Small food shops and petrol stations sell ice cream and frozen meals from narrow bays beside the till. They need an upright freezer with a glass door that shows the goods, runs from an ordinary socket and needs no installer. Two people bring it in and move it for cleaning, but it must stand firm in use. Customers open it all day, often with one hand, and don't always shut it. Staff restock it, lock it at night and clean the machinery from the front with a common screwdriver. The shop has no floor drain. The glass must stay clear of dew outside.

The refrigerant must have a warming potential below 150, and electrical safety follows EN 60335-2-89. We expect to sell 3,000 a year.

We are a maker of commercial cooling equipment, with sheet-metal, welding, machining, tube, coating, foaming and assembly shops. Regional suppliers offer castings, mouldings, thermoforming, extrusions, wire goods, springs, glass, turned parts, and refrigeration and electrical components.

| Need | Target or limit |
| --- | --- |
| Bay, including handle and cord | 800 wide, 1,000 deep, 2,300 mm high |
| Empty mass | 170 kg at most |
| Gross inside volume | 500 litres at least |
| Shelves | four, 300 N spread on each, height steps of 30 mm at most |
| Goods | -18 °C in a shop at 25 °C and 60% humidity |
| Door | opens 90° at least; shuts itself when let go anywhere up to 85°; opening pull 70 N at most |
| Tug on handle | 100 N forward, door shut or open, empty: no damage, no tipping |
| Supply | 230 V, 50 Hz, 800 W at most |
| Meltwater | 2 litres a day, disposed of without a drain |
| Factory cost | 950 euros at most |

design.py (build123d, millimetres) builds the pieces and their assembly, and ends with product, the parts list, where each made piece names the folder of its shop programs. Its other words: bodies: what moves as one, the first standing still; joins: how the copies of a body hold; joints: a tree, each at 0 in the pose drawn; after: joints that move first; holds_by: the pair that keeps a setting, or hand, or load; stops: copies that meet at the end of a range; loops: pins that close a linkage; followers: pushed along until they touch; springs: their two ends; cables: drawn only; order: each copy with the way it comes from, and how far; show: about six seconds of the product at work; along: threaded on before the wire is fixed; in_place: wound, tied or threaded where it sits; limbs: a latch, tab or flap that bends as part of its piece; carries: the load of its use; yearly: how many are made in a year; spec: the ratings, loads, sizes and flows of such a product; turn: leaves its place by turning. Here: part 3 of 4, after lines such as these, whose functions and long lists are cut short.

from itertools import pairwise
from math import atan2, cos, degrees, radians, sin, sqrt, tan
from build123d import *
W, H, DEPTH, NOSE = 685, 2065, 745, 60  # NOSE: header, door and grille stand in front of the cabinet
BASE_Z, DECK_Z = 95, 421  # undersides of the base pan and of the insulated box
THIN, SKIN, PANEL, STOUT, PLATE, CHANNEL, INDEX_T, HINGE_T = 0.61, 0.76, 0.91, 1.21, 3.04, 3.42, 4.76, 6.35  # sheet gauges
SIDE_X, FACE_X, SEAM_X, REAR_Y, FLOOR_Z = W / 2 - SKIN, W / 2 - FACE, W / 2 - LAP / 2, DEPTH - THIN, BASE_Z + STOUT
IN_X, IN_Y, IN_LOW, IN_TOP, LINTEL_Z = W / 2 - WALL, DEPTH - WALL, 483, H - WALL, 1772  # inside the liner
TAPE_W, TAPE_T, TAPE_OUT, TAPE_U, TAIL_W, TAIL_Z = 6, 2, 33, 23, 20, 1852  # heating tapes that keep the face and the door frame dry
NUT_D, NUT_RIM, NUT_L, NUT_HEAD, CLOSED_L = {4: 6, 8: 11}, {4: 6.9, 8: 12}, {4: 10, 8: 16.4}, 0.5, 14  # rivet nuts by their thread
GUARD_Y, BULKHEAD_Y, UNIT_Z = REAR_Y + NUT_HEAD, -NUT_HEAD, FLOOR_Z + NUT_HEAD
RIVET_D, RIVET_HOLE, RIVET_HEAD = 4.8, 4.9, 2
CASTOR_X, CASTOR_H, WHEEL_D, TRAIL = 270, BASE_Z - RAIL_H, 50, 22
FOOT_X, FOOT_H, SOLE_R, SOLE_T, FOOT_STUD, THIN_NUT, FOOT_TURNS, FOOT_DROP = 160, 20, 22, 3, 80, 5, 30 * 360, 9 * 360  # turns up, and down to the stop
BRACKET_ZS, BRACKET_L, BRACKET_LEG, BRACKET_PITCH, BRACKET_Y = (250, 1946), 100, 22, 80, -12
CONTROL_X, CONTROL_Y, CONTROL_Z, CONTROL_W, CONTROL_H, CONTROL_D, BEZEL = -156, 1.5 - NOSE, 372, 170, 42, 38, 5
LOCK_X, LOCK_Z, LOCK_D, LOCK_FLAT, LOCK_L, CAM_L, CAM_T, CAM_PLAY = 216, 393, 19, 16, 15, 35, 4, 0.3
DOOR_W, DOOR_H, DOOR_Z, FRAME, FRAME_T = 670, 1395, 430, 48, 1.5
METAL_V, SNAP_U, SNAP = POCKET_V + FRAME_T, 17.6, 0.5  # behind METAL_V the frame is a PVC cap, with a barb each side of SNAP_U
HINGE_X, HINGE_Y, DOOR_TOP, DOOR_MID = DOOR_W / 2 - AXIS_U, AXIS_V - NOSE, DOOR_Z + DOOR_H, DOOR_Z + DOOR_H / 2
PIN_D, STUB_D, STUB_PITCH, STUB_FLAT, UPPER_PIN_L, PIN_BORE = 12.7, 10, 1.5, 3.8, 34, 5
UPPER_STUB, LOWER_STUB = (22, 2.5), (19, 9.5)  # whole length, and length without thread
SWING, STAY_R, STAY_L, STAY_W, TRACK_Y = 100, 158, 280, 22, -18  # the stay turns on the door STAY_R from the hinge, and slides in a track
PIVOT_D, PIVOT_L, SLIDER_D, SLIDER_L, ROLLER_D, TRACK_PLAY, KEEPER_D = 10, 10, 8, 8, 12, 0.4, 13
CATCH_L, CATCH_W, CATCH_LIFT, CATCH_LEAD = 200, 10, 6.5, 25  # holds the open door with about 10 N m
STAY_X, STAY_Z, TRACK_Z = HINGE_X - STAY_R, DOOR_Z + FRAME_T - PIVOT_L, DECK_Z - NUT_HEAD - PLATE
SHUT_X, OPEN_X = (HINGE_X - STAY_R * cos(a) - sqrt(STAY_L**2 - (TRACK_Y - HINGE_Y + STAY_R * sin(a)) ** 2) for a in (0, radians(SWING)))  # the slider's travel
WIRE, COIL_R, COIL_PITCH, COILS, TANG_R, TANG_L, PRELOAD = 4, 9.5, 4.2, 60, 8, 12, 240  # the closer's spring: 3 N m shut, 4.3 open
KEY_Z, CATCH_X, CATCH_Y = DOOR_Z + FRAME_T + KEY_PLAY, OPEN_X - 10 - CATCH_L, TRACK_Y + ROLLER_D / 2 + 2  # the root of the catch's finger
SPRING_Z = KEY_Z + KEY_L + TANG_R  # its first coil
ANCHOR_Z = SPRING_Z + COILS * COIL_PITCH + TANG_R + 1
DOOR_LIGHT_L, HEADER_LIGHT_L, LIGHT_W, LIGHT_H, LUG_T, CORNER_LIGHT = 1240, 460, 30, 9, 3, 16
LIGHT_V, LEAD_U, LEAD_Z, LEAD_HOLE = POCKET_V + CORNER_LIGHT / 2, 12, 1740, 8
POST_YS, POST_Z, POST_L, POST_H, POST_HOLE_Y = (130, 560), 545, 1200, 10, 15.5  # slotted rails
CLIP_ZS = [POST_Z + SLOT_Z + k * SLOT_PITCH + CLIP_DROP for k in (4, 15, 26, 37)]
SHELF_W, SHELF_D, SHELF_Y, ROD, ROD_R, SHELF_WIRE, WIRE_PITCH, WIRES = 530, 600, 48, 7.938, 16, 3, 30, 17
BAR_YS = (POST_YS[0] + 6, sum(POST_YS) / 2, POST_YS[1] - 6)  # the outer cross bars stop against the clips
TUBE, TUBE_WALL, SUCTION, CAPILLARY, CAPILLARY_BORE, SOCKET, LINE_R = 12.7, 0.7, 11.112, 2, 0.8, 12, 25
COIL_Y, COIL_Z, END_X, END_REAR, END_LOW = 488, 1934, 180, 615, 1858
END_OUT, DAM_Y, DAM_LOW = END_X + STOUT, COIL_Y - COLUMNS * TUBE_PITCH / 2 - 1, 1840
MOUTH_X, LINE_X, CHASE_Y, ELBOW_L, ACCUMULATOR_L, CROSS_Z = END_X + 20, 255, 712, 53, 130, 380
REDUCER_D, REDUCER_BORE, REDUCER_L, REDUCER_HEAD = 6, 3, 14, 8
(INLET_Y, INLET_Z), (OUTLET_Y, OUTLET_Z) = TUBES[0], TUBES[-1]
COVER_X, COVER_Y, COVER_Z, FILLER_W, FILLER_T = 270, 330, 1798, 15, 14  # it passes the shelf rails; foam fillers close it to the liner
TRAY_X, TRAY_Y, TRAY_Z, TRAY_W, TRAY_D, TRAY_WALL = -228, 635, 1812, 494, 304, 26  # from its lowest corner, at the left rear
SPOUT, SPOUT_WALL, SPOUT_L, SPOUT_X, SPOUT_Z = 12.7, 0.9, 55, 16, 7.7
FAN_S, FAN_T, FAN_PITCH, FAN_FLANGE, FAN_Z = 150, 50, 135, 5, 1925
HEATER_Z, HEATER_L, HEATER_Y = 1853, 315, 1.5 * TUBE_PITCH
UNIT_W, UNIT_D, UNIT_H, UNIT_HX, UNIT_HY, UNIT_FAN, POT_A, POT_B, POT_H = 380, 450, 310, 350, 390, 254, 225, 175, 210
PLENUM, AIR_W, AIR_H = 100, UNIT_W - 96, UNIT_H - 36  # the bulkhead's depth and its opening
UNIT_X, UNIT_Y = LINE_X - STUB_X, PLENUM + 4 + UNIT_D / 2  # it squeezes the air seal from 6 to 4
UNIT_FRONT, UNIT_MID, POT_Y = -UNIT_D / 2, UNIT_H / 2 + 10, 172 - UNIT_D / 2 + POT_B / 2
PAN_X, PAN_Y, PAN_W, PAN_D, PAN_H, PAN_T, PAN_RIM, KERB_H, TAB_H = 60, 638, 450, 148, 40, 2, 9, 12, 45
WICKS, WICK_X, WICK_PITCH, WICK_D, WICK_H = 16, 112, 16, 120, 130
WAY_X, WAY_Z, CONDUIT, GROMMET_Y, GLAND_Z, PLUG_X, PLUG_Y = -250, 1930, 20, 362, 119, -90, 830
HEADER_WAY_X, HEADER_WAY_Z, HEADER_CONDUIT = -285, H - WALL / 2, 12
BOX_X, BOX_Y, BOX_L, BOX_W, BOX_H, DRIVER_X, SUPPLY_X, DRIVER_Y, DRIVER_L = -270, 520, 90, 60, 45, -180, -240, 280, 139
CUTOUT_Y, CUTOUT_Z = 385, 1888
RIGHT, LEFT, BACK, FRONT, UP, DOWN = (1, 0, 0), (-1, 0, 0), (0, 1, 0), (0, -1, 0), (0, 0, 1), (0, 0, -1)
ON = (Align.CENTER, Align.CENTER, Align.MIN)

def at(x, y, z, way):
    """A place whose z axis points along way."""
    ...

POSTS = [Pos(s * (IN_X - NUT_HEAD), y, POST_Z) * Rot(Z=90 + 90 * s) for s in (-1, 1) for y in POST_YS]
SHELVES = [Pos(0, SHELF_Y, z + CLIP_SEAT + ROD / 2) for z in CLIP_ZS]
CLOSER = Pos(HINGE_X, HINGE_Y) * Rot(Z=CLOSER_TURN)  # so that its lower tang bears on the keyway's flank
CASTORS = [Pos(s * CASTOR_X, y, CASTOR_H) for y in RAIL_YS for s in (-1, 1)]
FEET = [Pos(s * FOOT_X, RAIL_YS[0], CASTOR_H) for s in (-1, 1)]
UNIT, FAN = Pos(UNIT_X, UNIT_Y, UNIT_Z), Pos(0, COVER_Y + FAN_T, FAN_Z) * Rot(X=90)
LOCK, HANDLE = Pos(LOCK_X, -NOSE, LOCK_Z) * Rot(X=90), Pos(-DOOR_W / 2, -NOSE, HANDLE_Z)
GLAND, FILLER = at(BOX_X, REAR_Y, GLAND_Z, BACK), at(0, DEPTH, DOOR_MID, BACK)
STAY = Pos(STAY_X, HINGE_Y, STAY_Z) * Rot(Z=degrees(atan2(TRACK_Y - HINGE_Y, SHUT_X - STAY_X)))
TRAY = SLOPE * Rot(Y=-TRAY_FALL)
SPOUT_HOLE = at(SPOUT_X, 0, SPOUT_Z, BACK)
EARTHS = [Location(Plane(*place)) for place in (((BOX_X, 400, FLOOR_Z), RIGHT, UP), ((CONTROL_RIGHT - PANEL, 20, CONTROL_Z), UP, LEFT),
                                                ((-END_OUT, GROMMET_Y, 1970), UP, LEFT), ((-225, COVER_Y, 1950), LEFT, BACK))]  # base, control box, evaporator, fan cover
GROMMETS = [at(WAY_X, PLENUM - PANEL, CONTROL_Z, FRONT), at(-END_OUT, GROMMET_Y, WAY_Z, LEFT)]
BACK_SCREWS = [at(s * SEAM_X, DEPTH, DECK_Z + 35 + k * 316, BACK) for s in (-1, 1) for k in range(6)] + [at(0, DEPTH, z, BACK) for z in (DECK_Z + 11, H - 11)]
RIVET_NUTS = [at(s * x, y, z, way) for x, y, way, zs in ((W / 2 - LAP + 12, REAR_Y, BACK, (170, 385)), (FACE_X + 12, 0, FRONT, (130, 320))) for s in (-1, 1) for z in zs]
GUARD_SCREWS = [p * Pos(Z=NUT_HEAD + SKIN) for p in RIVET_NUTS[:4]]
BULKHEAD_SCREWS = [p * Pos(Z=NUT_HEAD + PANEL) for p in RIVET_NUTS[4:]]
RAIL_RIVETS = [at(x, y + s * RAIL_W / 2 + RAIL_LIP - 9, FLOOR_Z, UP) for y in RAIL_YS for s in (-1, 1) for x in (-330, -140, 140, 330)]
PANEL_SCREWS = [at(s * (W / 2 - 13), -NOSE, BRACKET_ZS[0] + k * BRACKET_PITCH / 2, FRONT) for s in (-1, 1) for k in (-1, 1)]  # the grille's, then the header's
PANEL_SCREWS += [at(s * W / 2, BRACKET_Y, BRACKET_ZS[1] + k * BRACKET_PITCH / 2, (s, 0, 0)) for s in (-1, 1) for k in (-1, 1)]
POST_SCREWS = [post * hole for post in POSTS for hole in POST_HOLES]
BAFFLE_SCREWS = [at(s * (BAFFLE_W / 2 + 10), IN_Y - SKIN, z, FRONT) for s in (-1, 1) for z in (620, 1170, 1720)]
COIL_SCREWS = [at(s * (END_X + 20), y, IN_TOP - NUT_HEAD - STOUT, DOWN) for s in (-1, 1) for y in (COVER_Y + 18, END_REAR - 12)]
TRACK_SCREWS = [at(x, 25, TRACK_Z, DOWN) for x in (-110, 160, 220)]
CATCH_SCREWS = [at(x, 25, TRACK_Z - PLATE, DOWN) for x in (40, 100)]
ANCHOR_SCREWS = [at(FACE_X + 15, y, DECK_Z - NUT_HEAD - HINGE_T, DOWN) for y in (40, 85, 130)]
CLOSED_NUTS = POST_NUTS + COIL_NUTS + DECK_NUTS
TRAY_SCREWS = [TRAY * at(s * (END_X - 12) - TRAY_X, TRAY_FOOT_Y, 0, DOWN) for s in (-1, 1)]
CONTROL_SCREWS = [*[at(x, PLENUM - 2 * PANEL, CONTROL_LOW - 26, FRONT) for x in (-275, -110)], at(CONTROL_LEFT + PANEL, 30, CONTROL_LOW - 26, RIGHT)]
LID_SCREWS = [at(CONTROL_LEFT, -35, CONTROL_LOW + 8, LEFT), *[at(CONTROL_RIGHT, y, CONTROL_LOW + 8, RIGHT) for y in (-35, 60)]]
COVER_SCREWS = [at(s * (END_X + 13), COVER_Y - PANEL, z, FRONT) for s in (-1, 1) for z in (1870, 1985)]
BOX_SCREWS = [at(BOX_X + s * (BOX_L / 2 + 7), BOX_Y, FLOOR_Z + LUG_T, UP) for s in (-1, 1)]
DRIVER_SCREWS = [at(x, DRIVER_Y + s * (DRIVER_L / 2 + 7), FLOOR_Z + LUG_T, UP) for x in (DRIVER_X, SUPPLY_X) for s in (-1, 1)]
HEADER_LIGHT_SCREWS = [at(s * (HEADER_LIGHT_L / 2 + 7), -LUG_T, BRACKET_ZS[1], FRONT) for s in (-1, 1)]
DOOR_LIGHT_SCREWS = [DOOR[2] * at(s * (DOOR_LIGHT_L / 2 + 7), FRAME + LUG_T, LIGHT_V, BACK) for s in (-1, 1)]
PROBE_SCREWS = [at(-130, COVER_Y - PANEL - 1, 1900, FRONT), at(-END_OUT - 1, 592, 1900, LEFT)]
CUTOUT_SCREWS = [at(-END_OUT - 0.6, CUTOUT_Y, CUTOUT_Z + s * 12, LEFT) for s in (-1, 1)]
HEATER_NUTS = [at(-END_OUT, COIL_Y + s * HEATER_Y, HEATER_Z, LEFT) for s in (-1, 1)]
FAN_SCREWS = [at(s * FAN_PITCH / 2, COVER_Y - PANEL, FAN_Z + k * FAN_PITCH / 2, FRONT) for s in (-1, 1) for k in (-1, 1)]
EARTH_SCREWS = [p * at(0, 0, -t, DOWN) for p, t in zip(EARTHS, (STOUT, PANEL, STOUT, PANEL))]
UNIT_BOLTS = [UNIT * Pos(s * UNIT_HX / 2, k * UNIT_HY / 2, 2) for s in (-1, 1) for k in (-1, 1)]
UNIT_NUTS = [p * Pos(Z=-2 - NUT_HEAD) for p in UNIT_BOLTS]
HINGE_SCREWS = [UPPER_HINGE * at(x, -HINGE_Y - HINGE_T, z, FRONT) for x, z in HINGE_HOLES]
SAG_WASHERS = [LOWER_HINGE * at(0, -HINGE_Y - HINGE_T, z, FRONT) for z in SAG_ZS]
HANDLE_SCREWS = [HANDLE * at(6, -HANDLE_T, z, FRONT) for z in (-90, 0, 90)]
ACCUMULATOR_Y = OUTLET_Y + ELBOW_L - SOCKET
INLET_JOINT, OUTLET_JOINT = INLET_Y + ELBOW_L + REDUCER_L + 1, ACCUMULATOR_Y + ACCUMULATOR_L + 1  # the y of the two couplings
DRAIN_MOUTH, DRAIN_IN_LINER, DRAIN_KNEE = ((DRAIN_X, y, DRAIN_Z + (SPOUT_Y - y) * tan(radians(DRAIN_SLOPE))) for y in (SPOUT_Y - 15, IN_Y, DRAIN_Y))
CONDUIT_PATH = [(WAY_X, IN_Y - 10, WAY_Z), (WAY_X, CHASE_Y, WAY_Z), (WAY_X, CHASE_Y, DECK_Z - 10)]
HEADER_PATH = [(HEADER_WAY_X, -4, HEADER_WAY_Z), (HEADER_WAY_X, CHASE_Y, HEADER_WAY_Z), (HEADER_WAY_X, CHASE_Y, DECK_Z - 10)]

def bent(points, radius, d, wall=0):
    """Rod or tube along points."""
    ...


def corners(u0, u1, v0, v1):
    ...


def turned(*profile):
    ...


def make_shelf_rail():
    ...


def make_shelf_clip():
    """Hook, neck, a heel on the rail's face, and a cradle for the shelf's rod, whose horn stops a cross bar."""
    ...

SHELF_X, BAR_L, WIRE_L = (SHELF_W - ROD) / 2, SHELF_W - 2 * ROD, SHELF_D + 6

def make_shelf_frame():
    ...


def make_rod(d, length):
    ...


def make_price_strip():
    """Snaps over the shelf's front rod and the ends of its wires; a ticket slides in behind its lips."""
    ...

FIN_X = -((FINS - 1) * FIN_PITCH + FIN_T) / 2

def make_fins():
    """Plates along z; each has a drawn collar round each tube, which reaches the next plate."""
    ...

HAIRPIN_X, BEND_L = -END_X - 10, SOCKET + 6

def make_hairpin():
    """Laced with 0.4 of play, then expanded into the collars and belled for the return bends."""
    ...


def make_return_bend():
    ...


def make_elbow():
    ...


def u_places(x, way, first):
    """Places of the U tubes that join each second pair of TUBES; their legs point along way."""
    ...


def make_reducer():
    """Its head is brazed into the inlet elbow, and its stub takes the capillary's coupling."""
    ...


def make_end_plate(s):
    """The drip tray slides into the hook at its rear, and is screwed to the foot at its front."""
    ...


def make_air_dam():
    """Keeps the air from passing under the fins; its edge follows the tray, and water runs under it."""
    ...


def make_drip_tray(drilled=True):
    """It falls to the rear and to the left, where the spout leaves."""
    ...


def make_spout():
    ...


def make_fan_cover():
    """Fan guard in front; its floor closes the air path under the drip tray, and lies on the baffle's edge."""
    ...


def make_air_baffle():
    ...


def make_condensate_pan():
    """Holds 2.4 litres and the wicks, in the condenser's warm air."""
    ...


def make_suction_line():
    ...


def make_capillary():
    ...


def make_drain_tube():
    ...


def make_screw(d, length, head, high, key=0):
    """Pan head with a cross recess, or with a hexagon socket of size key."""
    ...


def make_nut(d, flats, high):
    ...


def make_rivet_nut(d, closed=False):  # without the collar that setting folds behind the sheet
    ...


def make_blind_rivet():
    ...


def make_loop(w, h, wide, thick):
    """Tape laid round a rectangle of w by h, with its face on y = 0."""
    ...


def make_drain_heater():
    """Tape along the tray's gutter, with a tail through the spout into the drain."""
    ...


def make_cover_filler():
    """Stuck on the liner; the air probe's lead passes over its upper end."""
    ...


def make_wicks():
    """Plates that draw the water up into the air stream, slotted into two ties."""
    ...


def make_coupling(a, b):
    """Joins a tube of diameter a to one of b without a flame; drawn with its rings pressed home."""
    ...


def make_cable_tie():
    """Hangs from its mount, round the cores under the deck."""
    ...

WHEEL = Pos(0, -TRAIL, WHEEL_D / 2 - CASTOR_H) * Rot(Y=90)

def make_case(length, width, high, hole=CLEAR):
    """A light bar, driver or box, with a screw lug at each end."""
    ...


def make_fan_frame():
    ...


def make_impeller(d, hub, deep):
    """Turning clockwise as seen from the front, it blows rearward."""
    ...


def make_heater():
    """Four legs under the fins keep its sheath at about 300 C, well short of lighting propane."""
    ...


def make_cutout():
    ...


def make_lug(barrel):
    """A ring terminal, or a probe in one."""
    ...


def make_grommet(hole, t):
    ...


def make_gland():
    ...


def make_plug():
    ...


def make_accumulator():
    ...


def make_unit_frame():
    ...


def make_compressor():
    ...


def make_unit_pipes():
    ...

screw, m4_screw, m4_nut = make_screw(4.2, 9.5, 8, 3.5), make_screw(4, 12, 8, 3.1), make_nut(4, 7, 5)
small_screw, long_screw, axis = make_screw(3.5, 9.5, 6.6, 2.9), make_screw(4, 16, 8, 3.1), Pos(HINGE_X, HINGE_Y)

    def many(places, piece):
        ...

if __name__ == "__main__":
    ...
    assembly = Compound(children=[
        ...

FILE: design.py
        *many(POSTS, make_shelf_rail()),  # Shelf rail
        *many([post * Pos(POST_H, 0, z - POST_Z) for z in CLIP_ZS for post in POSTS], make_shelf_clip()),  # Shelf clip
        *many(SHELVES, make_shelf_frame()),  # Shelf frame
        *many([p * at(0, y - SHELF_Y, 0, RIGHT) for p in SHELVES for y in BAR_YS], make_rod(ROD, BAR_L)),  # Shelf bar

        *many([p * at((k - WIRES // 2) * WIRE_PITCH, SHELF_D / 2, (ROD + SHELF_WIRE) / 2, BACK) for p in SHELVES for k in range(WIRES)], make_rod(SHELF_WIRE, WIRE_L)),  # Shelf wire
        *many(SHELVES, make_price_strip()),  # Price strip
        Location(Plane((FIN_X, COIL_Y, COIL_Z), BACK, RIGHT)) * make_fins(),  # Fin pack-1
        make_end_plate(-1),  # Left end plate-1
        make_end_plate(1),  # Right end plate-1
        make_air_dam(),  # Air dam-1
        *many(u_places(HAIRPIN_X, RIGHT, 0), make_hairpin()),  # Hairpin
        *many(u_places(MOUTH_X - SOCKET + BEND_L, LEFT, 1), make_return_bend()),  # Return bend
        *many([Pos(0, INLET_Y, INLET_Z), Pos(0, OUTLET_Y, OUTLET_Z)], make_elbow()),  # Elbow
        at(LINE_X, INLET_Y + ELBOW_L, INLET_Z, FRONT) * make_reducer(),  # Reducer-1
        at(LINE_X, ACCUMULATOR_Y, OUTLET_Z, BACK) * make_accumulator(),  # Accumulator-1
        at(LINE_X, INLET_JOINT, INLET_Z, BACK) * make_coupling(REDUCER_D, CAPILLARY),  # Inlet coupling-1
        at(LINE_X, OUTLET_JOINT, OUTLET_Z, BACK) * make_coupling(SUCTION, SUCTION),  # Outlet coupling-1
        make_suction_line(),  # Suction line-1
        make_capillary(),  # Capillary-1
        make_drain_tube(),  # Drain tube-1
        Pos(PAN_X, PAN_Y, FLOOR_Z + RIVET_HEAD) * make_condensate_pan(),  # Condensate pan-1
        Pos(WICK_X, PAN_Y, FLOOR_Z + RIVET_HEAD + PAN_T) * make_wicks(),  # Wick pack-1
        TRAY * make_drip_tray(),  # Drip tray-1
        TRAY * SPOUT_HOLE * Pos(Z=SPOUT_L / 2 - PANEL) * make_spout(),  # Spout-1
        TRAY * make_drain_heater(),  # Drain heater-1
        *many([TRAY * Pos(x, -PANEL - 4, PANEL) for x in (PANEL + 4, TRAY_W - PANEL - 4)], Box(8, 8, 17, align=ON)),  # Corner sealant
        make_fan_cover(),  # Fan cover-1
        *many([Pos(X=s * (IN_X - FILLER_T / 2)) for s in (-1, 1)], make_cover_filler()),  # Cover filler
        make_air_baffle(),  # Air baffle-1
        FAN * make_fan_frame(),  # Evaporator fan frame-1
        FAN * Pos(Z=26) * make_impeller(FAN_S - 10, 64, 36),  # Evaporator fan rotor-1
        Pos(-END_X, COIL_Y, HEATER_Z) * make_heater(),  # Defrost heater-1
        *many(HEATER_NUTS, make_nut(14, 21, 7)),  # Heater nut
        Location(Plane((-END_OUT, CUTOUT_Y, CUTOUT_Z), UP, LEFT)) * make_cutout(),  # Heater cut-out-1
        *many([Location(Plane(PROBE_SCREWS[0].position, RIGHT, FRONT)) * Pos(Z=-1), Location(Plane(PROBE_SCREWS[1].position, FRONT, LEFT)) * Pos(Z=-1)], make_lug(20)),  # Probe
        UNIT * make_unit_frame(),  # Condenser-1
        UNIT * at(0, UNIT_FRONT + 100, UNIT_MID, FRONT) * make_impeller(UNIT_FAN, 48, 22),  # Condenser fan-1
        UNIT * make_compressor(),  # Compressor-1
        UNIT * make_unit_pipes(),  # Condenser pipes-1
        Pos(UNIT_X, PLENUM, UNIT_Z + UNIT_MID) * make_loop(AIR_W + 40, AIR_H + 40, 20, 6),  # Air seal-1
        *many(UNIT_BOLTS, make_screw(8, 20, 13, 8, 6)),  # Unit bolt
        *many(UNIT_NUTS, make_rivet_nut(8)),  # Unit rivet nut
        Pos(BOX_X, BOX_Y, FLOOR_Z) * make_case(BOX_L, BOX_W, BOX_H),  # Junction box-1
        Pos(DRIVER_X, DRIVER_Y, FLOOR_Z) * Rot(Z=90) * make_case(DRIVER_L, 43, 32, 4),  # LED driver-1
        Pos(SUPPLY_X, DRIVER_Y, FLOOR_Z) * Rot(Z=90) * make_case(DRIVER_L, 43, 32, 4),  # Tape supply-1
        *many(EARTH_SCREWS, make_screw(4, 10, 8, 3.1)),  # Earth stud
        *many(EARTHS, turned(*corners(2.15, 4, 0, 0.8))),  # Earth washer
        *many([p * Pos(Z=0.8) for p in EARTHS], make_lug(10)),  # Earth terminal
        *many([p * Pos(Z=1.8) for p in EARTHS], m4_nut),  # Earth nut
        GLAND * make_gland(),  # Cord gland-1
        GLAND * Pos(Z=-STOUT - 5) * make_nut(16, 22, 5),  # Gland nut-1
        at(PLUG_X, PLUG_Y, 19.75, LEFT) * make_plug(),  # Plug-1
        bent(CONDUIT_PATH, LINE_R, CONDUIT, 2),  # Rear conduit-1
        bent(HEADER_PATH, LINE_R, HEADER_CONDUIT, 1.5),  # Header conduit-1
        at(*CONDUIT_PATH[0], BACK) * Cylinder(CONDUIT / 2 - 2, 12, align=ON),  # Conduit mastic-1
        at(*HEADER_PATH[0], BACK) * Cylinder(HEADER_CONDUIT / 2 - 1.5, 12, align=ON),  # Header mastic-1
        *many(GROMMETS, make_grommet(CONDUIT, PANEL)),  # Grommet
        *many([Pos(WAY_X, y, DECK_Z) for y in (250, 440)], make_cable_tie()),  # Cable tie
        *many(BACK_SCREWS, screw),  # Back screw
        *many(GUARD_SCREWS, m4_screw),  # Guard screw
        *many(BULKHEAD_SCREWS, m4_screw),  # Bulkhead screw
        *many(RIVET_NUTS, make_rivet_nut(4)),  # Rivet nut
        *many(CLOSED_NUTS, make_rivet_nut(4, True)),  # Closed rivet nut
        *many(RAIL_RIVETS, make_blind_rivet()),  # Rail rivet
        *many(PANEL_SCREWS, screw),  # Panel screw
        *many(POST_SCREWS, m4_screw),  # Liner screw
        *many(BAFFLE_SCREWS, screw),  # Baffle screw
        *many(COIL_SCREWS, m4_screw),  # Evaporator screw
        *many(COVER_SCREWS, screw),  # Cover screw
        *many(BOX_SCREWS, screw),  # Box screw
        *many(TRAY_SCREWS, screw),  # Tray screw
        *many(CONTROL_SCREWS + LID_SCREWS, screw),  # Control screw
        *many(DRIVER_SCREWS, small_screw),  # Driver screw
        *many(HEADER_LIGHT_SCREWS, screw),  # Light screw
        *many(DOOR_LIGHT_SCREWS, small_screw),  # Door light screw
        *many(PROBE_SCREWS, screw),  # Probe screw
        *many(HANDLE_SCREWS, m4_screw),  # Handle screw
        *many(CUTOUT_SCREWS, make_screw(2.9, 6.5, 5.5, 2.4)),  # Cut-out screw
        *many(FAN_SCREWS, m4_screw),  # Fan screw
        *many([p * at(0, 0, -PANEL - FAN_FLANGE, DOWN) for p in FAN_SCREWS], m4_nut),  # Fan nut
        *many(HINGE_SCREWS, make_screw(5, 14, 8.5, 5, 4)),  # Hinge screw
        *many(TRACK_SCREWS, m4_screw),  # Track screw
        *many(CATCH_SCREWS, long_screw),  # Catch screw
        *many(ANCHOR_SCREWS, long_screw),  # Anchor screw
        *many(SAG_WASHERS, turned(*corners(3.2, 6, 0, 1.6))),  # Sag washer
        *many([p * Pos(Z=1.6) for p in SAG_WASHERS], make_screw(6, 16, 10, 6, 5)),  # Sag screw
    ])


# ---------------------------------------------------------------- the product
def made(material, finish, *names, **more):
    return {name: {"folder": name.lower().replace(" ", "_"), "material": material, "finish": finish, **more} for name in names}


def bought(what, finish, *names, **more):
    return {name: {"bought": what, "finish": finish, **more} for name in names}


def thread(male, d, pitch, start, end):
    return {"male": male, "d": d, "pitch": pitch, "from": [0, 0, start], "to": [0, 0, end]}


def n(name, first, last=None):
    """Copies 1 to first of a piece, or first to last."""
    return [f"{name}-{k}" for k in (range(first, last + 1) if last else range(1, first + 1))]


def joined(kind, these, those):
    return [[a, b, kind] for a in these for b in those]


def put(copies, way=UP, travel=40):
    return {"put": [copies] if isinstance(copies, str) else copies, "from": way, "travel": travel}


def lead(copies, *path):
    return {"put": [copies] if isinstance(copies, str) else copies, "path": path}


def group(name, *steps):
    return {"group": name, "steps": steps}


def run(colour, d, *points, door=()):
    """A cable through points, with rounded corners; it goes on into the door through the points of door."""
    path = [Vector(p) for p in (*points, *door)]
    through = []
    for k, (a, b) in enumerate(pairwise(path)):
        way, ease = (b - a).normalized(), min(LINE_R, 0.45 * (b - a).length)
        ends = ((k, a + way * ease * (k > 0)), (k + 1, b - way * ease * (k < len(path) - 2)))
        through += [["door" if i >= len(points) else "cabinet", p, way] for i, p in ends]
    return {"d": d, "finish": f"{colour} pvc", "through": through}


def lane(k):
    """x, y and the two heights of the k-th core in the bundle that runs under the deck and up the rear conduit."""
    i, j = divmod(k, 4)
    dx, dy, dz = (2.4 * (m - 1.5) for m in (i, j, (i + j) % 4))
    return WAY_X + dx, CHASE_Y + dy, CONTROL_Z + dz, WAY_Z + dz


def from_controller(k, to_y=None):
    """From the controller's k-th terminal to to_y under the deck, or up to to_y under the ceiling if that is negative."""
    x, y, low, high = lane(k)
    terminal = CONTROL_X + (k - 5.5) * 12
    start = [(terminal, CONTROL_Y + CONTROL_D, low), (terminal, -10, low), (x, -10, low)]
    return start + ([(x, to_y, low)] if to_y > 0 else [(x, y, low), (x, y, high), (x, -to_y, high)])


# Inside the liner the mains cores have a second sleeve, which isn't drawn
WIRING = [run("black", 8.4, (PLUG_X - 62, PLUG_Y, 19.75), (BOX_X, PLUG_Y, 19.75), (BOX_X, PLUG_Y, GLAND_Z), (BOX_X, BOX_Y + BOX_W / 2, GLAND_Z))]
POT_BACK, POT_Z, BOX_TOP, LEADS_Z = UNIT_Y + POT_Y + POT_B / 2 + 26, UNIT_Z + 160, FLOOR_Z + BOX_H, FLOOR_Z + 16
TAB_X, HEATER_END = -END_OUT - 20, -END_X - 34


def to_header(start, s, k):
    """A 24 V core from the rear end of a supply, up the header conduit; s and k pick its place among the four."""
    x, y, z = HEADER_WAY_X + 1.5 * s, CHASE_Y + 1.5 * k, HEADER_WAY_Z + 1.5 * k
    turn, low = 450 + 4 * k + 2 * s, CONTROL_Z - 25 - 2 * k
    return [(start + 4 * s, DRIVER_Y + DRIVER_L / 2, LEADS_Z), (start + 4 * s, turn, LEADS_Z), (x, turn, low), (x, y, low), (x, y, z), (x, -35, z)]

def through_hinge(s, k):
    """Down the upper pin, and in the door as far as the grommet; then its points in the door."""
    x, y, z = HINGE_X + s, HINGE_Y + k, LEAD_Z + s
    return [(x, y, 1900), (x, y, DOOR_TOP - UPPER_PIN_L)], [(x, y, z), in_door(LEAD_U + k, 26, s), in_door(LEAD_U + k, METAL_V + 4, s)]


def in_door(u, v, s):
    return DOOR_W / 2 - u, v - NOSE, LEAD_Z + s


for k, (s, colour, low_volts) in enumerate(((-1, "brown", "red"), (1, "blue", "black"))):  # live and 24 V plus, then neutral and minus
    x, y, low, high = lane(k)
    lamp, drop, pot, driver, supply = BRACKET_ZS[1] + 10 * s, BOX_Y + 5 * s, UNIT_X + 10 * s, DRIVER_X + 4 * s, SUPPLY_X + 4 * s
    (lamp_pin, lamp_door), (tape_pin, tape_door), tail = through_hinge(s, -0.8), through_hinge(s, 0.8), [(2 * s, SKIN, TAIL_Z), (2 * s, -8, TAIL_Z)]
    WIRING += [
        run(colour, 2.2, *from_controller(k, drop), (x, drop, BOX_TOP)),  # supply
        run(colour, 2.2, *from_controller(2 + k, drop + 30), (pot, drop + 30, low), (pot, drop + 30, POT_Z), (pot, POT_BACK, POT_Z)),  # condensing unit
        run(colour, 2.2, *from_controller(4 + k, 150), (driver, 150, LEADS_Z), (driver, DRIVER_Y - DRIVER_L / 2, LEADS_Z)),  # LED driver
        run(colour, 2.2, *from_controller(6 + k, -GROMMET_Y), (0.2 - FAN_S / 2, GROMMET_Y, WAY_Z + 3 * s)),  # evaporator fan
        run(low_volts, 1.4, *to_header(DRIVER_X, s, -1), (-HEADER_LIGHT_L / 2 - 20, -6, lamp), (-HEADER_LIGHT_L / 2, -6, lamp)),  # header light
        run(low_volts, 1.4, (HEADER_LIGHT_L / 2, -6, lamp), (270, -6, lamp), *lamp_pin,
            door=[*lamp_door, in_door(32.4, METAL_V + 4, s), in_door(32.6, LIGHT_V, s), in_door(FRAME, LIGHT_V, s)]),  # door light
        # The heating tapes have a supply of their own, which no relay switches
        run(colour, 2.2, (BOX_X - 30 + 4 * s, BOX_Y - BOX_W / 2, LEADS_Z), (BOX_X - 30 + 4 * s, 170 + 4 * s, LEADS_Z), (supply, 170 + 4 * s, LEADS_Z), (supply, DRIVER_Y - DRIVER_L / 2, LEADS_Z)),
        run(low_volts, 1.4, *to_header(SUPPLY_X, s, 1), (HEADER_WAY_X, -20, TAIL_Z + 30 + 2 * s), *tail[::-1]),  # face heater
        run(low_volts, 1.4, *tail, (270, -20, 1910 + 2 * s), *tape_pin, door=[*tape_door, in_door(TAPE_U, METAL_V + 1, 3 * s)]),  # door heater
        run(colour, 2.2, (HEATER_END, COIL_Y + s * HEATER_Y, HEATER_Z), (HEATER_END - 8, COIL_Y + s * HEATER_Y + 25, HEATER_Z - 12),
            *[(TRAY * Pos(SPOUT_X + 2 * s, y, z)).position for y, z in ((-40, 12), (-22, PANEL + 1))]),  # drain heater, plugged on the defrost heater's terminals
    ]
WIRING += [
    run("brown", 2.2, *from_controller(8, -CUTOUT_Y), (WAY_X, CUTOUT_Y, CUTOUT_Z + 6), (TAB_X, CUTOUT_Y, CUTOUT_Z + 6)),  # to the cut-out
    run("brown", 2.2, (TAB_X, CUTOUT_Y, CUTOUT_Z - 6), (-235, CUTOUT_Y, CUTOUT_Z - 6), (-235, COIL_Y - HEATER_Y, HEATER_Z), (HEATER_END, COIL_Y - HEATER_Y, HEATER_Z)),
    run("blue", 2.2, *from_controller(9, -COIL_Y - HEATER_Y), (WAY_X, COIL_Y + HEATER_Y, HEATER_Z), (HEATER_END, COIL_Y + HEATER_Y, HEATER_Z)),
    run("grey", 2.2, *from_controller(10, -420), *[(x, y, IN_TOP - 2.5) for x, y in ((6 - IN_X, 380), (6 - IN_X, 300), (-130, 300))],
        (-130, COVER_Y - 3.5, 1960), (-130, COVER_Y - 3.5, 1927)),  # twin lead of the air probe, round the cover's edge
    run("grey", 2.2, *from_controller(11, -592), (WAY_X, 592, 1960), (-END_X - 3.5, 592, 1960), (-END_X - 3.5, 592, 1927)),  # and of the coil probe
]
LUGS = [[(p * Pos(0, y, 3.3)).position for y in (17, 30)] for p in EARTHS]
x, y, low, high = lane(12)
WIRING += [  # earth, from the junction box to the base, the control box and the condensing unit
    run("green", 2.2, *LUGS[0], (BOX_X, 460, GLAND_Z), (BOX_X, BOX_Y - BOX_W / 2, GLAND_Z)),
    run("green", 2.2, *LUGS[1], (-100, 60, low), (x, 60, low), (x, BOX_Y - 18, low), (x, BOX_Y - 18, BOX_TOP)),
    run("green", 2.2, (BOX_X + 35, BOX_Y, BOX_TOP), (BOX_X + 35, BOX_Y, POT_Z + 15), (UNIT_X, BOX_Y, POT_Z + 15), (UNIT_X, POT_BACK, POT_Z + 15)),
]
for k, start in enumerate((LUGS[2], LUGS[3], [(0.2 - FAN_S / 2, GROMMET_Y, WAY_Z), (WAY_X + 20, GROMMET_Y, WAY_Z)]), 13):  # and to the evaporator, the fan cover and the fan
    x, y, low, high = lane(k)
    WIRING.append(run("green", 2.2, *start, (x, 420, high), (x, y, high), (x, y, low), (x, BOX_Y + 3 * k - 27, low), (x, BOX_Y + 3 * k - 27, BOX_TOP)))

UNIT_NAME, CASTOR_NAME = "condensing unit for freezers, R290, 12.1 cm3, 230 V 570 W, 380 x 450 x 310, with overload cut-out", "heavy-duty swivel castor 50 x 25 nylon, stem M10 x 15, 100 kg"
LOCK_NAME, FAN_NAME = "quarter-turn wafer lock for a 19 x 16 hole, 15 long, cam 35 x 4, key free at both ends", "mains axial fan 150 x 150 x 50, 230 V 30 W, 300 m3/h, with a plug-in lead"
FOOT_NAME = "steel levelling foot M10 x 80, base 48 with a rubber sole, 300 kg"
WHITE, BLACK, ZINC, GALVANISED, ALUMINIUM = "white paint", "#18181a paint", "zinc steel", "galvanised steel DX51D", "aluminium 5052-H32"
SIDES, LINER = ["Left side-1", "Right side-1"], ["Liner floor-1", "Liner ceiling-1", "Liner back-1"]
FRAMES, CAPS = ["Top rail-1", "Bottom rail-1", "Hinge stile-1", "Handle stile-1"], [*n("Rail cap", 2), "Hinge cap-1", "Handle cap-1"]
KEYS, PACKERS = ["Hinge key-1", "Closer key-1", *n("Corner key", 2)], n("Glazing packer", 8)
BREAKERS, CHANNELS, GASKETS, MAGNETS = (n(f"Short {name}", 2) + n(f"Long {name}", 2) for name in ("breaker", "glazing channel", "gasket", "magnet strip"))
UNIT_PARTS, END_PLATES = ["Condenser-1", "Condenser fan-1", "Compressor-1", "Condenser pipes-1"], ["Left end plate-1", "Right end plate-1"]
OUTWARD = (UP, DOWN, RIGHT, LEFT)
SHELF_WIRES = [n("Shelf wire", k * WIRES + 1, (k + 1) * WIRES) for k in range(4)]
CLOSED_IN = {"Liner side-1": n("Closed rivet nut", 8), "Liner side-2": n("Closed rivet nut", 9, 16), "Liner ceiling-1": n("Closed rivet nut", 17, 20), "Deck-1": n("Closed rivet nut", 21, 28)}
SHELF_BARS = [n("Shelf bar", 3 * k + 1, 3 * k + 3) for k in range(4)]


def earth(k, way):
    return [put(f"Earth stud-{k}", -Vector(way)), *[put(f"Earth {part}-{k}", way) for part in ("washer", "terminal", "nut")]]


def castor(k):
    return [f"Castor {part}-{k}" for part in ("head", "fork", "wheel")]


product = {
    "name": "Upright glass-door display freezer",
    "yearly": 3000,
    "pieces": {
        **made("steel DC01", WHITE, "Base pan", "Left side", "Right side", "Deck", "Top", "Grille bracket", "Header bracket"),
        **made("steel DC01", BLACK, "Header", "Grille"),
        **made("mild steel S235", "#303032 paint", "Front castor rail", "Rear castor rail"),
        **made(GALVANISED, ZINC, "Back", "Rear guard", "Bulkhead", "Left end plate", "Right end plate", "Air dam", "Control box", "Control lid"),
        **made(GALVANISED, WHITE, "Shelf rail"),  # coil coated
        **made(ALUMINIUM, WHITE, "Liner side", "Liner back", "Liner floor", "Liner ceiling", "Air baffle", "Fan cover"),  # coil coated
        **made(ALUMINIUM, "aluminium", "Drip tray", "Spout"),
        **made("ABS", "black plastic", "Condensate pan"),
        **made("PVC", "black plastic", "Rail cap", "Hinge cap", "Handle cap"),
        **made("PVC", "white plastic", "Short breaker", "Long breaker", "Price strip"),
        **made("foam", "#e8d9a0 foam", "Insulation"),
        **made("acrylic", "white plastic", "Diffuser"),
        **made("aluminium 6063-T6", BLACK, "Top rail", "Bottom rail", "Hinge stile", "Handle stile", "Handle"),
        **made("aluminium 6063-T6", "aluminium", "Corner key", "Hinge key", "Closer key", "Handle bar"),
        **made("rubber EPDM", "black rubber", "Short glazing channel", "Long glazing channel"),
        **made("TPE", "black rubber", "Short gasket", "Long gasket"),  # 50 Shore A
        **made("mild steel S235", ZINC, "Hinge bracket", "Closer bracket", "Index plate", "Tapping angle", "Hinge anchor", "Door block", "Spring anchor"),
        **made("mild steel S235", BLACK, "Stay", "Track"),
        **made("structural steel S355", ZINC, "Lower pin", threads=[thread(True, STUB_D, STUB_PITCH, -LOWER_STUB[0], -LOWER_STUB[1])]),
        **made("structural steel S355", ZINC, "Upper pin", threads=[thread(True, STUB_D, STUB_PITCH, -UPPER_STUB[0], -UPPER_STUB[1])]),
        **made("acetal (POM)", "black plastic", "Bush", "Closer bush", "Roller"),
        **made("spring steel", ZINC, "Door spring", "Catch"),
        **made("stainless steel 304", "stainless steel", "Shelf clip"),
        **made("mild steel S235", WHITE, "Shelf frame", "Shelf bar", "Shelf wire"),
        **made("aluminium 1050-H14", "aluminium", "Fin pack"),
        **made("copper", "copper", "Hairpin", set=True),
        **made("copper", "copper", "Return bend", "Elbow", "Reducer", "Suction line", "Capillary", "Drain tube"),
        **bought("insulating glass unit 596 x 1321, 28 thick, three toughened low-e panes of 3.2, argon", "clear", "Glass", material="glass", grams=19500),
        **bought("glazing packer 80 x 28 x 3, from a set of 1 to 5 thick", "black plastic", "Glazing packer", material="pvc", grams=9),
        **bought("flexible magnet strip 10 x 3, mitred, 628 long", "dark grey rubber", "Short magnet strip", material="rubber", grams=66),
        **bought("flexible magnet strip 10 x 3, mitred, 1353 long", "dark grey rubber", "Long magnet strip", material="rubber", grams=144),
        **bought(UNIT_NAME, ZINC, "Condenser", material=ZINC, grams=10350),
        **bought(UNIT_NAME, "aluminium", "Condenser fan", material="aluminium", grams=152),
        **bought(UNIT_NAME, "black steel", "Compressor", material="mild steel S235", grams=13000),
        **bought(UNIT_NAME, "copper", "Condenser pipes", material="copper", grams=498),
        **bought("spun copper suction accumulator 28 x 130", "copper", "Accumulator", material="copper", grams=90),
        **bought("pressed-ring refrigerant coupling 6 to 2, brass, 75 bar", "brass", "Inlet coupling", material="brass", grams=16),
        **bought("pressed-ring refrigerant coupling 11 to 11, brass, 75 bar", "brass", "Outlet coupling", material="brass", grams=22),
        **bought("pack of 16 evaporating wicks 120 x 130, for a condensate pan", "white plastic", "Wick pack", material="pet", grams=120),
        **bought(FAN_NAME, "black paint", "Evaporator fan frame", material="die-cast aluminium", grams=550),
        **bought(FAN_NAME, "dark grey plastic", "Evaporator fan rotor", material="pa6", grams=250),
        **bought("sealed defrost heater 230 V 300 W, four blackened legs 132 x 315, M14", "stainless steel", "Defrost heater", material="stainless steel", grams=380,
                 threads=[{"male": True, "d": 14, "pitch": 1.5, "from": [-15, s * HEATER_Y, 0], "to": [0, s * HEATER_Y, 0]} for s in (-1, 1)]),
        **bought("self-regulating heating tape 24 V 14 W, 6 x 2, loop with tail, 40 C at most", "white rubber", "Face heater", material="silicone", grams=70),
        **bought("self-regulating heating tape 24 V 18 W, 6 x 2, 3930 long, 40 C at most", "white rubber", "Door heater", material="silicone", grams=65),
        **bought("sealed self-regulating drain heating tape 230 V 20 W, 6 x 2, 550 long, 40 C at most", "white rubber", "Drain heater", material="silicone", grams=10),
        **bought("self-adhesive closed-cell foam strip 15 x 14, 540 long", "light grey foam", "Cover filler", material="foam", grams=10),
        **bought("self-adhesive foam tape 20 x 6, 1200 long", "dark grey foam", "Air seal", material="foam", grams=10),
        **bought("food-grade silicone sealant", "white rubber", "Corner sealant", material="silicone", grams=1),
        **bought("cable sealing mastic", "grey rubber", "Conduit mastic", material="butyl rubber", grams=3),  # kneaded round the cores and drawn solid
        **bought("cable sealing mastic", "grey rubber", "Header mastic", material="butyl rubber", grams=1),
        **bought("nylon tie 4.8 wide on a self-adhesive mount 28 x 28", "white plastic", "Cable tie", material="pa6", grams=3),
        **bought("sealed bimetal cut-out, opens at 55 C, 10 A", "black plastic", "Heater cut-out", material="phenolic", grams=6),
        **bought("NTC probe 10k in a ring lug, with twin lead", "stainless steel", "Probe", material="stainless steel", grams=5),
        **bought("refrigeration controller 180 x 52 with display, 230 V 3 W, 4 sealed relays, 2 probe inputs", "#4a4a4e plastic", "Controller", material="abs", grams=260),
        **bought("LED light bar 24 V 5 W, 460 long, wired through", "white plastic", "Header light", material="pc", grams=90),
        **bought("LED light bar 24 V 10 W, 45 degree corner profile 16 x 16, 1240 long, IP65", "white plastic", "Door light", material="pc", grams=240),
        **bought("constant voltage LED driver 24 V, 60 W, IP67", "white plastic", "LED driver", "Tape supply", material="white plastic, potted", grams=400),
        **bought("IP65 junction box 90 x 60 x 45 with terminals, an earth bar and an 8 A time-lag fuse in the live pole", "light grey plastic", "Junction box", material="pc", grams=110),
        **bought("moulded mains plug CEE 7/7 with earth, 16 A, on 2 m of cord 3 x 1.5 mm2", "black plastic", "Plug", material="pvc", grams=264),
        **bought("GLAND M16", "black plastic", "Cord gland"),
        **bought("gland locknut M16 x 1.5", "black plastic", "Gland nut", material="pa6", grams=2, threads=[thread(False, 16, 1.5, 0, 5)]),
        **bought("bare crimp ring lug M4, 1.5 mm2", "tin", "Earth terminal", material="copper", grams=1),
        **bought("flexible conduit 20 x 16, cut to 1550", "grey plastic", "Rear conduit", material="pvc", grams=90),
        **bought("flexible conduit 12 x 9, cut to 2330", "grey plastic", "Header conduit", material="pvc", grams=70),
        **bought("rubber grommet for a 20 mm hole, 20 x 16, 1 mm panel", "black rubber", "Grommet", material="rubber", grams=2, flexible=True),
        **bought("rubber grommet for an 8 mm hole, 8 x 4, 1.5 mm panel", "black rubber", "Door grommet", material="rubber", grams=0.5, flexible=True),
        **bought("hole plug 30 mm for thin sheet", "white plastic", "Fill plug", material="pa6", grams=2, flexible=True),
        **bought(CASTOR_NAME, ZINC, "Castor head", material=ZINC, grams=60, threads=[thread(True, 10, 1.5, 0, 15)]),
        **bought(CASTOR_NAME, "black steel", "Castor fork", material="mild steel S235", grams=90),
        **bought(CASTOR_NAME, "black plastic", "Castor wheel", material="pa6", grams=55),
        **bought(FOOT_NAME, "black rubber", "Foot sole", material="rubber", grams=6),
        **bought(FOOT_NAME, "chrome", "Levelling foot", material=ZINC, grams=130,
                 threads=[thread(True, 10, 1.5, FOOT_H - CASTOR_H, FOOT_H + FOOT_STUD - CASTOR_H)]),
        **bought(LOCK_NAME, "chrome", "Lock barrel", material="zinc die-cast", grams=18, threads=[thread(True, LOCK_D, 1, 0, -LOCK_L)]),
        **bought(LOCK_NAME, "chrome", "Lock plug", material="zinc die-cast", grams=13),
        **bought(LOCK_NAME, ZINC, "Lock cam", material=ZINC, grams=15),
        **bought(LOCK_NAME, ZINC, "Lock nut", material=ZINC, grams=3, threads=[thread(False, LOCK_D, 1, 0, 3)]),
        **bought("weld nut DIN 929 M10", "steel", "Rail weld nut", material="mild steel S235", grams=10, threads=[thread(False, 10, 1.5, 0, 8)]),
        **bought("low-head steel rivet nut M8 x 17, for sheet 0.5 to 3", ZINC, "Unit rivet nut", material=ZINC, grams=5.3, threads=[thread(False, 8, 1.25, -8.4, -NUT_L[8])]),
        **bought("low-head steel rivet nut M4 x 10.5, for sheet 0.5 to 3", ZINC, "Rivet nut", material=ZINC, grams=1.1, threads=[thread(False, 4, 0.7, -5.5, -NUT_L[4])]),
        **bought("low-head closed-end stainless rivet nut M4, for sheet 0.5 to 2", "stainless steel", "Closed rivet nut", material="stainless steel", grams=1.8,
                 threads=[thread(False, 4, 0.7, -3, 1.5 - CLOSED_L)]),
        **bought("steel blind rivet 4.8, dome head, for a stack of 4 to 6", ZINC, "Rail rivet", material=ZINC, grams=2.3, set=True),
        # Machine screws, shoulder screws and castor stems go in with medium threadlocker, which isn't drawn
        **bought("socket screw with a 10 x 10 shoulder, M8 x 13, 12.9", "blackened steel", "Pivot screw", material="alloy steel 12.9", grams=20, threads=[thread(True, 8, 1.25, -PIVOT_L, -PIVOT_L - 13)]),
        **bought("low-head socket screw with an 8 x 8 shoulder, M6 x 6, 10.9", "blackened steel", "Slider screw", material="alloy steel 10.9", grams=7, threads=[thread(True, 6, 1, -SLIDER_L, -SLIDER_L - 6)]),
        **bought("nylon thrust washer 10.5 x 20 x 1.6", "black plastic", "Stay washer", material="pa6", grams=0.4),
        **bought("ISO7040 M10", ZINC, "Pin nut"),  # 20 N m, as the pin is hollow
        **bought("TAPPING 4.2x9.5", ZINC, "Back screw", "Panel screw", "Box screw", "Light screw", "Control screw"),
        **bought("TAPPING 4.2x9.5", "stainless steel", "Baffle screw", "Cover screw", "Probe screw", "Tray screw"),
        **bought("TAPPING 3.5x9.5", ZINC, "Driver screw"),
        **bought("TAPPING 3.5x9.5", "stainless steel", "Door light screw"),
        **bought("ISO7045 M4x16", ZINC, "Catch screw", "Anchor screw"),
        **bought("TAPPING 2.9x6.5", "stainless steel", "Cut-out screw"),
        **bought("ISO7045 M4x12", ZINC, "Guard screw", "Bulkhead screw", "Track screw"),
        **bought("ISO7045 M4x12", "blackened steel", "Handle screw"),
        **bought("ISO7045 M4x12", "stainless steel", "Fan screw", "Liner screw", "Evaporator screw"),
        **bought("ISO7045 M4x10", "stainless steel", "Earth stud"),
        **bought("ISO10511 M4", "stainless steel", "Fan nut", "Earth nut"),
        **bought("toothed lock washer DIN 6798 M4", "stainless steel", "Earth washer", material="stainless steel", grams=0.2),
        **bought("ISO4762 M5x14", ZINC, "Hinge screw"),
        **bought("ISO4762 M4x10", ZINC, "Index screw"),
        **bought("ISO4762 M6x16", ZINC, "Sag screw"),
        **bought("ISO7089 M6", ZINC, "Sag washer"),
        **bought("ISO4762 M8x12", "blackened steel", "Keeper screw"),
        **bought("ISO4762 M8x20", ZINC, "Unit bolt"),
        **bought("ISO4035 M10", ZINC, "Foot nut", "Foot stop", "Closer nut"),
        **bought("ISO4035 M14x1.5", "stainless steel", "Heater nut"),
    },
    "bodies": {
        "cabinet": ["Base pan-1"],
        "door": [*FRAMES, *CAPS, *CHANNELS, *GASKETS, *MAGNETS, *KEYS, *PACKERS, "Bush-1", "Closer bush-1", "Glass-1", "Handle-1", *n("Handle screw", 3),
                 "Handle bar-1", "Door light-1", *n("Door light screw", 2), "Door grommet-1", "Door heater-1", "Door block-1", "Pivot screw-1", "Keeper screw-1"],
        "stay": ["Stay-1", "Stay washer-1", "Slider screw-1", "Roller-1"],
        **{f"foot {k}": [f"Levelling foot-{k}", f"Foot sole-{k}", f"Foot stop-{k}"] for k in (1, 2)},
        **{f"foot nut {k}": [f"Foot nut-{k}"] for k in (1, 2)},
        "lock": ["Lock plug-1", "Lock cam-1"],
        "evaporator fan": ["Evaporator fan rotor-1"],
        "condenser fan": ["Condenser fan-1"],
        **{f"{part} {k}": [f"Castor {part}-{k}"] for part in ("fork", "wheel") for k in range(1, 5)},
    },
    "joins": [
        *joined("weld", SIDES, ["Base pan-1", "Deck-1", "Top-1"]),  # spot welds; the butt seams under the gasket are filled before coating, but drawn open
        *joined("weld", SIDES[:1], ["Grille bracket-1", "Header bracket-1"]),
        *joined("weld", SIDES[1:], ["Grille bracket-2", "Header bracket-2"]),
        *joined("glue", SIDES[1:], ["Tapping angle-1", "Hinge anchor-1"]),  # structural adhesive; the hinge screws clamp them too
        *joined("weld", n("Rail weld nut", 2) + n("Rail weld nut", 5, 6), ["Front castor rail-1"]),  # projection welds
        *joined("weld", n("Rail weld nut", 3, 4), ["Rear castor rail-1"]),
        *joined("stake", n("Rail rivet", 8), ["Front castor rail-1"]), *joined("stake", n("Rail rivet", 9, 16), ["Rear castor rail-1"]),  # pulled from above
        *joined("crimp", n("Unit rivet nut", 4), ["Base pan-1"]),  # rivet nuts are set by folding their necks behind the sheet
        *[[nut, SIDES[k // 2 % 2], "crimp"] for k, nut in enumerate(n("Rivet nut", 8))],
        *[join for sheet, nuts in CLOSED_IN.items() for join in joined("crimp", nuts, [sheet])],
        *joined("glue", n("Liner side", 2), LINER),  # sealed laps
        *joined("glue", LINER[2:], LINER[:2]),
        *[[a, b, "glue"] for a, b in zip(BREAKERS, ("Liner ceiling-1", "Liner floor-1", "Liner side-2", "Liner side-1"))],
        *joined("glue", ["Insulation-1"], [*SIDES, "Deck-1", "Top-1", "Back-1", *LINER, *n("Liner side", 2), *BREAKERS,
                                           "Suction line-1", "Drain tube-1", "Rear conduit-1", "Header conduit-1"]),
        *joined("glue", ["Face heater-1"], [*SIDES, "Deck-1", "Top-1"]), *joined("glue", n("Cable tie", 2), ["Deck-1"]), ["Air seal-1", "Bulkhead-1", "glue"],  # self-adhesive
        *joined("glue", ["Door heater-1"], FRAMES), ["Drain heater-1", "Drip tray-1", "glue"], *[[f"Cover filler-{k}", f"Liner side-{k}", "glue"] for k in (1, 2)],  # self-adhesive
        ["Header mastic-1", "Header conduit-1", "glue"], ["Conduit mastic-1", "Rear conduit-1", "glue"],
        ["Diffuser-1", "Header-1", "glue"],  # elastic, so that the acrylic can grow
        ["Fill plug-1", "Back-1", "snap"], ["Controller-1", "Control box-1", "snap"],
        *[[a, b, "snap"] for a, b in zip([*n("Grommet", 2), "Door grommet-1"], ("Bulkhead-1", "Left end plate-1", "Hinge stile-1"))],
        *joined("weld", ["Air dam-1"], END_PLATES),  # spot welds
        *joined("crimp", n("Hairpin", 6), ["Fin pack-1", *END_PLATES]),  # the tubes are expanded from inside until they grip
        # Brazed by torch with copper-phosphorus rod; the two joints inside the liner are pressed, without a flame
        *[[f"Return bend-{k}", f"Hairpin-{k + j}", "solder"] for k in range(1, 6) for j in (0, 1)],
        *[[a, b, "solder"] for chain in (("Hairpin-1", "Elbow-1", "Reducer-1"), ("Hairpin-6", "Elbow-2", "Accumulator-1"),
                                         ("Capillary-1", "Condenser pipes-1", "Suction line-1")) for a, b in pairwise(chain)],
        *joined("crimp", ["Inlet coupling-1"], ["Reducer-1", "Capillary-1"]), *joined("crimp", ["Outlet coupling-1"], ["Accumulator-1", "Suction line-1"]),
        ["Capillary-1", "Suction line-1", "solder"],  # soft solder along the rear wall: the cold gas cools the liquid
        ["Spout-1", "Drip tray-1", "weld"], *joined("glue", n("Corner sealant", 2), ["Drip tray-1"]),  # TIG; silicone
        ["Wick pack-1", "Condensate pan-1", "rests"],
        *joined("rests", ["Condensate pan-1"], [f"Rail rivet-{k}" for k in (10, 11, 14, 15)]),
        *[[key, member, "glue"] for k, key in enumerate(KEYS) for member in (FRAMES[k % 2], FRAMES[2 + k // 2])],
        *[[packer, FRAMES[k // 2], "glue"] for k, packer in enumerate(PACKERS)],  # a dab of silicone
        ["Door block-1", "Bottom rail-1", "glue"], ["Handle bar-1", "Handle stile-1", "glue"],
        ["Door light-1", "Hinge cap-1", "glue"],  # bedded in silicone, which seals the hole for its leads

        ["Bush-1", "Hinge key-1", "press"],
        ["Spring anchor-1", "Lower pin-1", "weld"],
        *[[f"Foot stop-{k}", f"Levelling foot-{k}", "glue"] for k in (1, 2)],  # permanent threadlocker

        *joined("weld", GASKETS[:2], GASKETS[2:]),  # hot-plate welded mitres
        *[[a, b, "snap"] for a, b in zip(GASKETS + CAPS, CAPS + FRAMES)],
        *[[f"Shelf clip-{k + 1}", f"Shelf rail-{k % 4 + 1}", "rests"] for k in range(16)],
        *[join for k, frame in enumerate(n("Shelf frame", 4)) for join in (
            *joined("weld", [frame], SHELF_BARS[k]), *joined("weld", SHELF_WIRES[k], [frame, *SHELF_BARS[k]]),  # resistance welds
            [f"Price strip-{k + 1}", frame, "snap"], *joined("rests", [frame], n("Shelf clip", 4 * k + 1, 4 * k + 4)))],
    ],
    "joints": [
        {"name": "door", "type": "hinge", "on": "cabinet", "moves": "door", "at": [HINGE_X, HINGE_Y, DOOR_Z], "axis": UP, "range": [0, SWING]},
        {"name": "stay", "type": "hinge", "on": "door", "moves": "stay", "at": STAY.position, "axis": UP},
        *[{"name": f"foot {k}", "type": "screw", "on": "cabinet", "moves": f"foot {k}", "at": p.position, "axis": UP, "pitch": 1.5, "range": [-FOOT_DROP, FOOT_TURNS],
           "after": {f"foot nut {k}": -FOOT_TURNS}, "holds_by": [f"Foot nut-{k}", "Front castor rail-1"]} for k, p in enumerate(FEET, 1)],
        # A foot goes 45 up, and 13.5 down, where its stop meets the weld nut. Going down it lifts the cabinet; without the stop it would come out at 27
        *[{"name": f"foot nut {k}", "type": "screw", "on": f"foot {k}", "moves": f"foot nut {k}", "at": p.position, "axis": UP, "pitch": 1.5, "range": [-FOOT_TURNS, 0]} for k, p in enumerate(FEET, 1)],
        {"name": "lock", "type": "hinge", "on": "cabinet", "moves": "lock", "at": LOCK.position, "axis": BACK, "range": [0, 90], "holds_by": ["Lock plug-1", "Lock barrel-1"]},
        {"name": "evaporator fan", "type": "hinge", "on": "cabinet", "moves": "evaporator fan", "at": FAN.position, "axis": BACK},
        {"name": "condenser fan", "type": "hinge", "on": "cabinet", "moves": "condenser fan", "at": [UNIT_X, UNIT_Y + UNIT_FRONT + 100, UNIT_Z + UNIT_MID], "axis": BACK},
        *[{"name": f"swivel {k}", "type": "hinge", "on": "cabinet", "moves": f"fork {k}", "at": p.position, "axis": UP} for k, p in enumerate(CASTORS, 1)],
        *[{"name": f"wheel {k}", "type": "hinge", "on": f"fork {k}", "moves": f"wheel {k}", "at": (p * WHEEL).position, "axis": RIGHT} for k, p in enumerate(CASTORS, 1)],
    ],
    "loops": [{"between": ["cabinet", "stay"], "type": "slot", "at": [SHUT_X, TRACK_Y, TRACK_Z], "axis": UP, "along": RIGHT}],
    "stops": [{"joint": "door", "at": SWING, "between": ["Roller-1", "Track-1"]}, {"joint": "door", "at": 0, "between": ["Short gasket-2", "Deck-1"]},  # the gasket stops it all round
              *[{"joint": f"foot {k}", "at": -FOOT_DROP, "between": [f"Foot stop-{k}", f"Rail weld nut-{k + 4}"]} for k in (1, 2)]],
    "limbs": [{"name": "catch", "of": "Catch-1", "box": [[CATCH_X + 4, TRACK_Y - 3, TRACK_Z - PLATE - 1], [OPEN_X + 10, CATCH_Y + CATCH_W + 2, TRACK_Z + 1]],
               "at": [CATCH_X + 4, CATCH_Y + CATCH_W / 2, TRACK_Z - PLATE / 2], "axis": UP, "range": [0, 2.1]}],
    "followers": [{"joint": "catch", "between": ["catch", "Roller-1"], "toward": -1}],
    "springs": [{"copy": "Door spring-1", "from": ["cabinet", (CLOSER * Pos(COIL_R, -TANG_R, ANCHOR_Z + PLATE / 2)).position],
                 "to": ["door", (CLOSER * Pos(COIL_R, TANG_R, SPRING_Z - TANG_R - TANG_L)).position]}],
    "cables": WIRING,
    "order": [
        group("shell", put("Base pan-1"), put("Left side-1", LEFT), put("Right side-1", RIGHT), put("Deck-1", UP, H),
              put(n("Grille bracket", 2) + n("Header bracket", 2), FRONT), put("Top-1", UP, 300)),
        put("@shell"), put("Tapping angle-1", (-1, 1, 0), 80), put("Face heater-1", BACK, 760), put(CLOSED_IN["Deck-1"], DOWN),
        lead("Hinge anchor-1", (0, 10, -20), (-80, 0, 0), (0, -220, 0)), put(n("Anchor screw", 3), DOWN),
        group("liner", put("Liner floor-1"), put("Liner back-1"), put(n("Liner side", 2), FRONT, 700), put("Liner ceiling-1", UP, 260), *[put(b, FRONT, 50) for b in BREAKERS],
              put(CLOSED_IN["Liner side-1"], RIGHT), put(CLOSED_IN["Liner side-2"], LEFT), put(CLOSED_IN["Liner ceiling-1"], DOWN)),
        put("@liner", BACK, 760),
        group("lines", put("Suction line-1"), put("Capillary-1", BACK, 330)), put("@lines", BACK, 330),
        put("Drain tube-1", (Vector(DRAIN_KNEE) - DRAIN_MOUTH).normalized(), 110), put("Rear conduit-1", BACK, 90), put("Header conduit-1", BACK, 760),
        put("Back-1", BACK), put(n("Back screw", 14), BACK), {"put": ["Insulation-1"], "in_place": "poured"}, put("Fill plug-1", BACK),
        group("evaporator", put("Fin pack-1"), put(END_PLATES[0], LEFT), put(END_PLATES[1], RIGHT), put("Air dam-1", DOWN, 90),
              put(n("Hairpin", 6), LEFT, 420), put(n("Return bend", 5), RIGHT), put(n("Elbow", 2), RIGHT), put("Reducer-1", BACK), put("Accumulator-1", BACK),  # tested for leaks here
              put(["Inlet coupling-1", "Outlet coupling-1"], BACK), lead("Defrost heater-1", (38, 0, 0), (0, 0, -60)), put(n("Heater nut", 2), LEFT),
              put(["Heater cut-out-1", "Probe-2", "Grommet-2"], LEFT), put([*n("Cut-out screw", 2), "Probe screw-2"], LEFT), *earth(3, LEFT)),
        lead("@evaporator", (0, -60, 0), (0, 0, -260), (0, -620, 0)), lead(n("Evaporator screw", 4), (0, 0, -300), (0, -700, 0)),
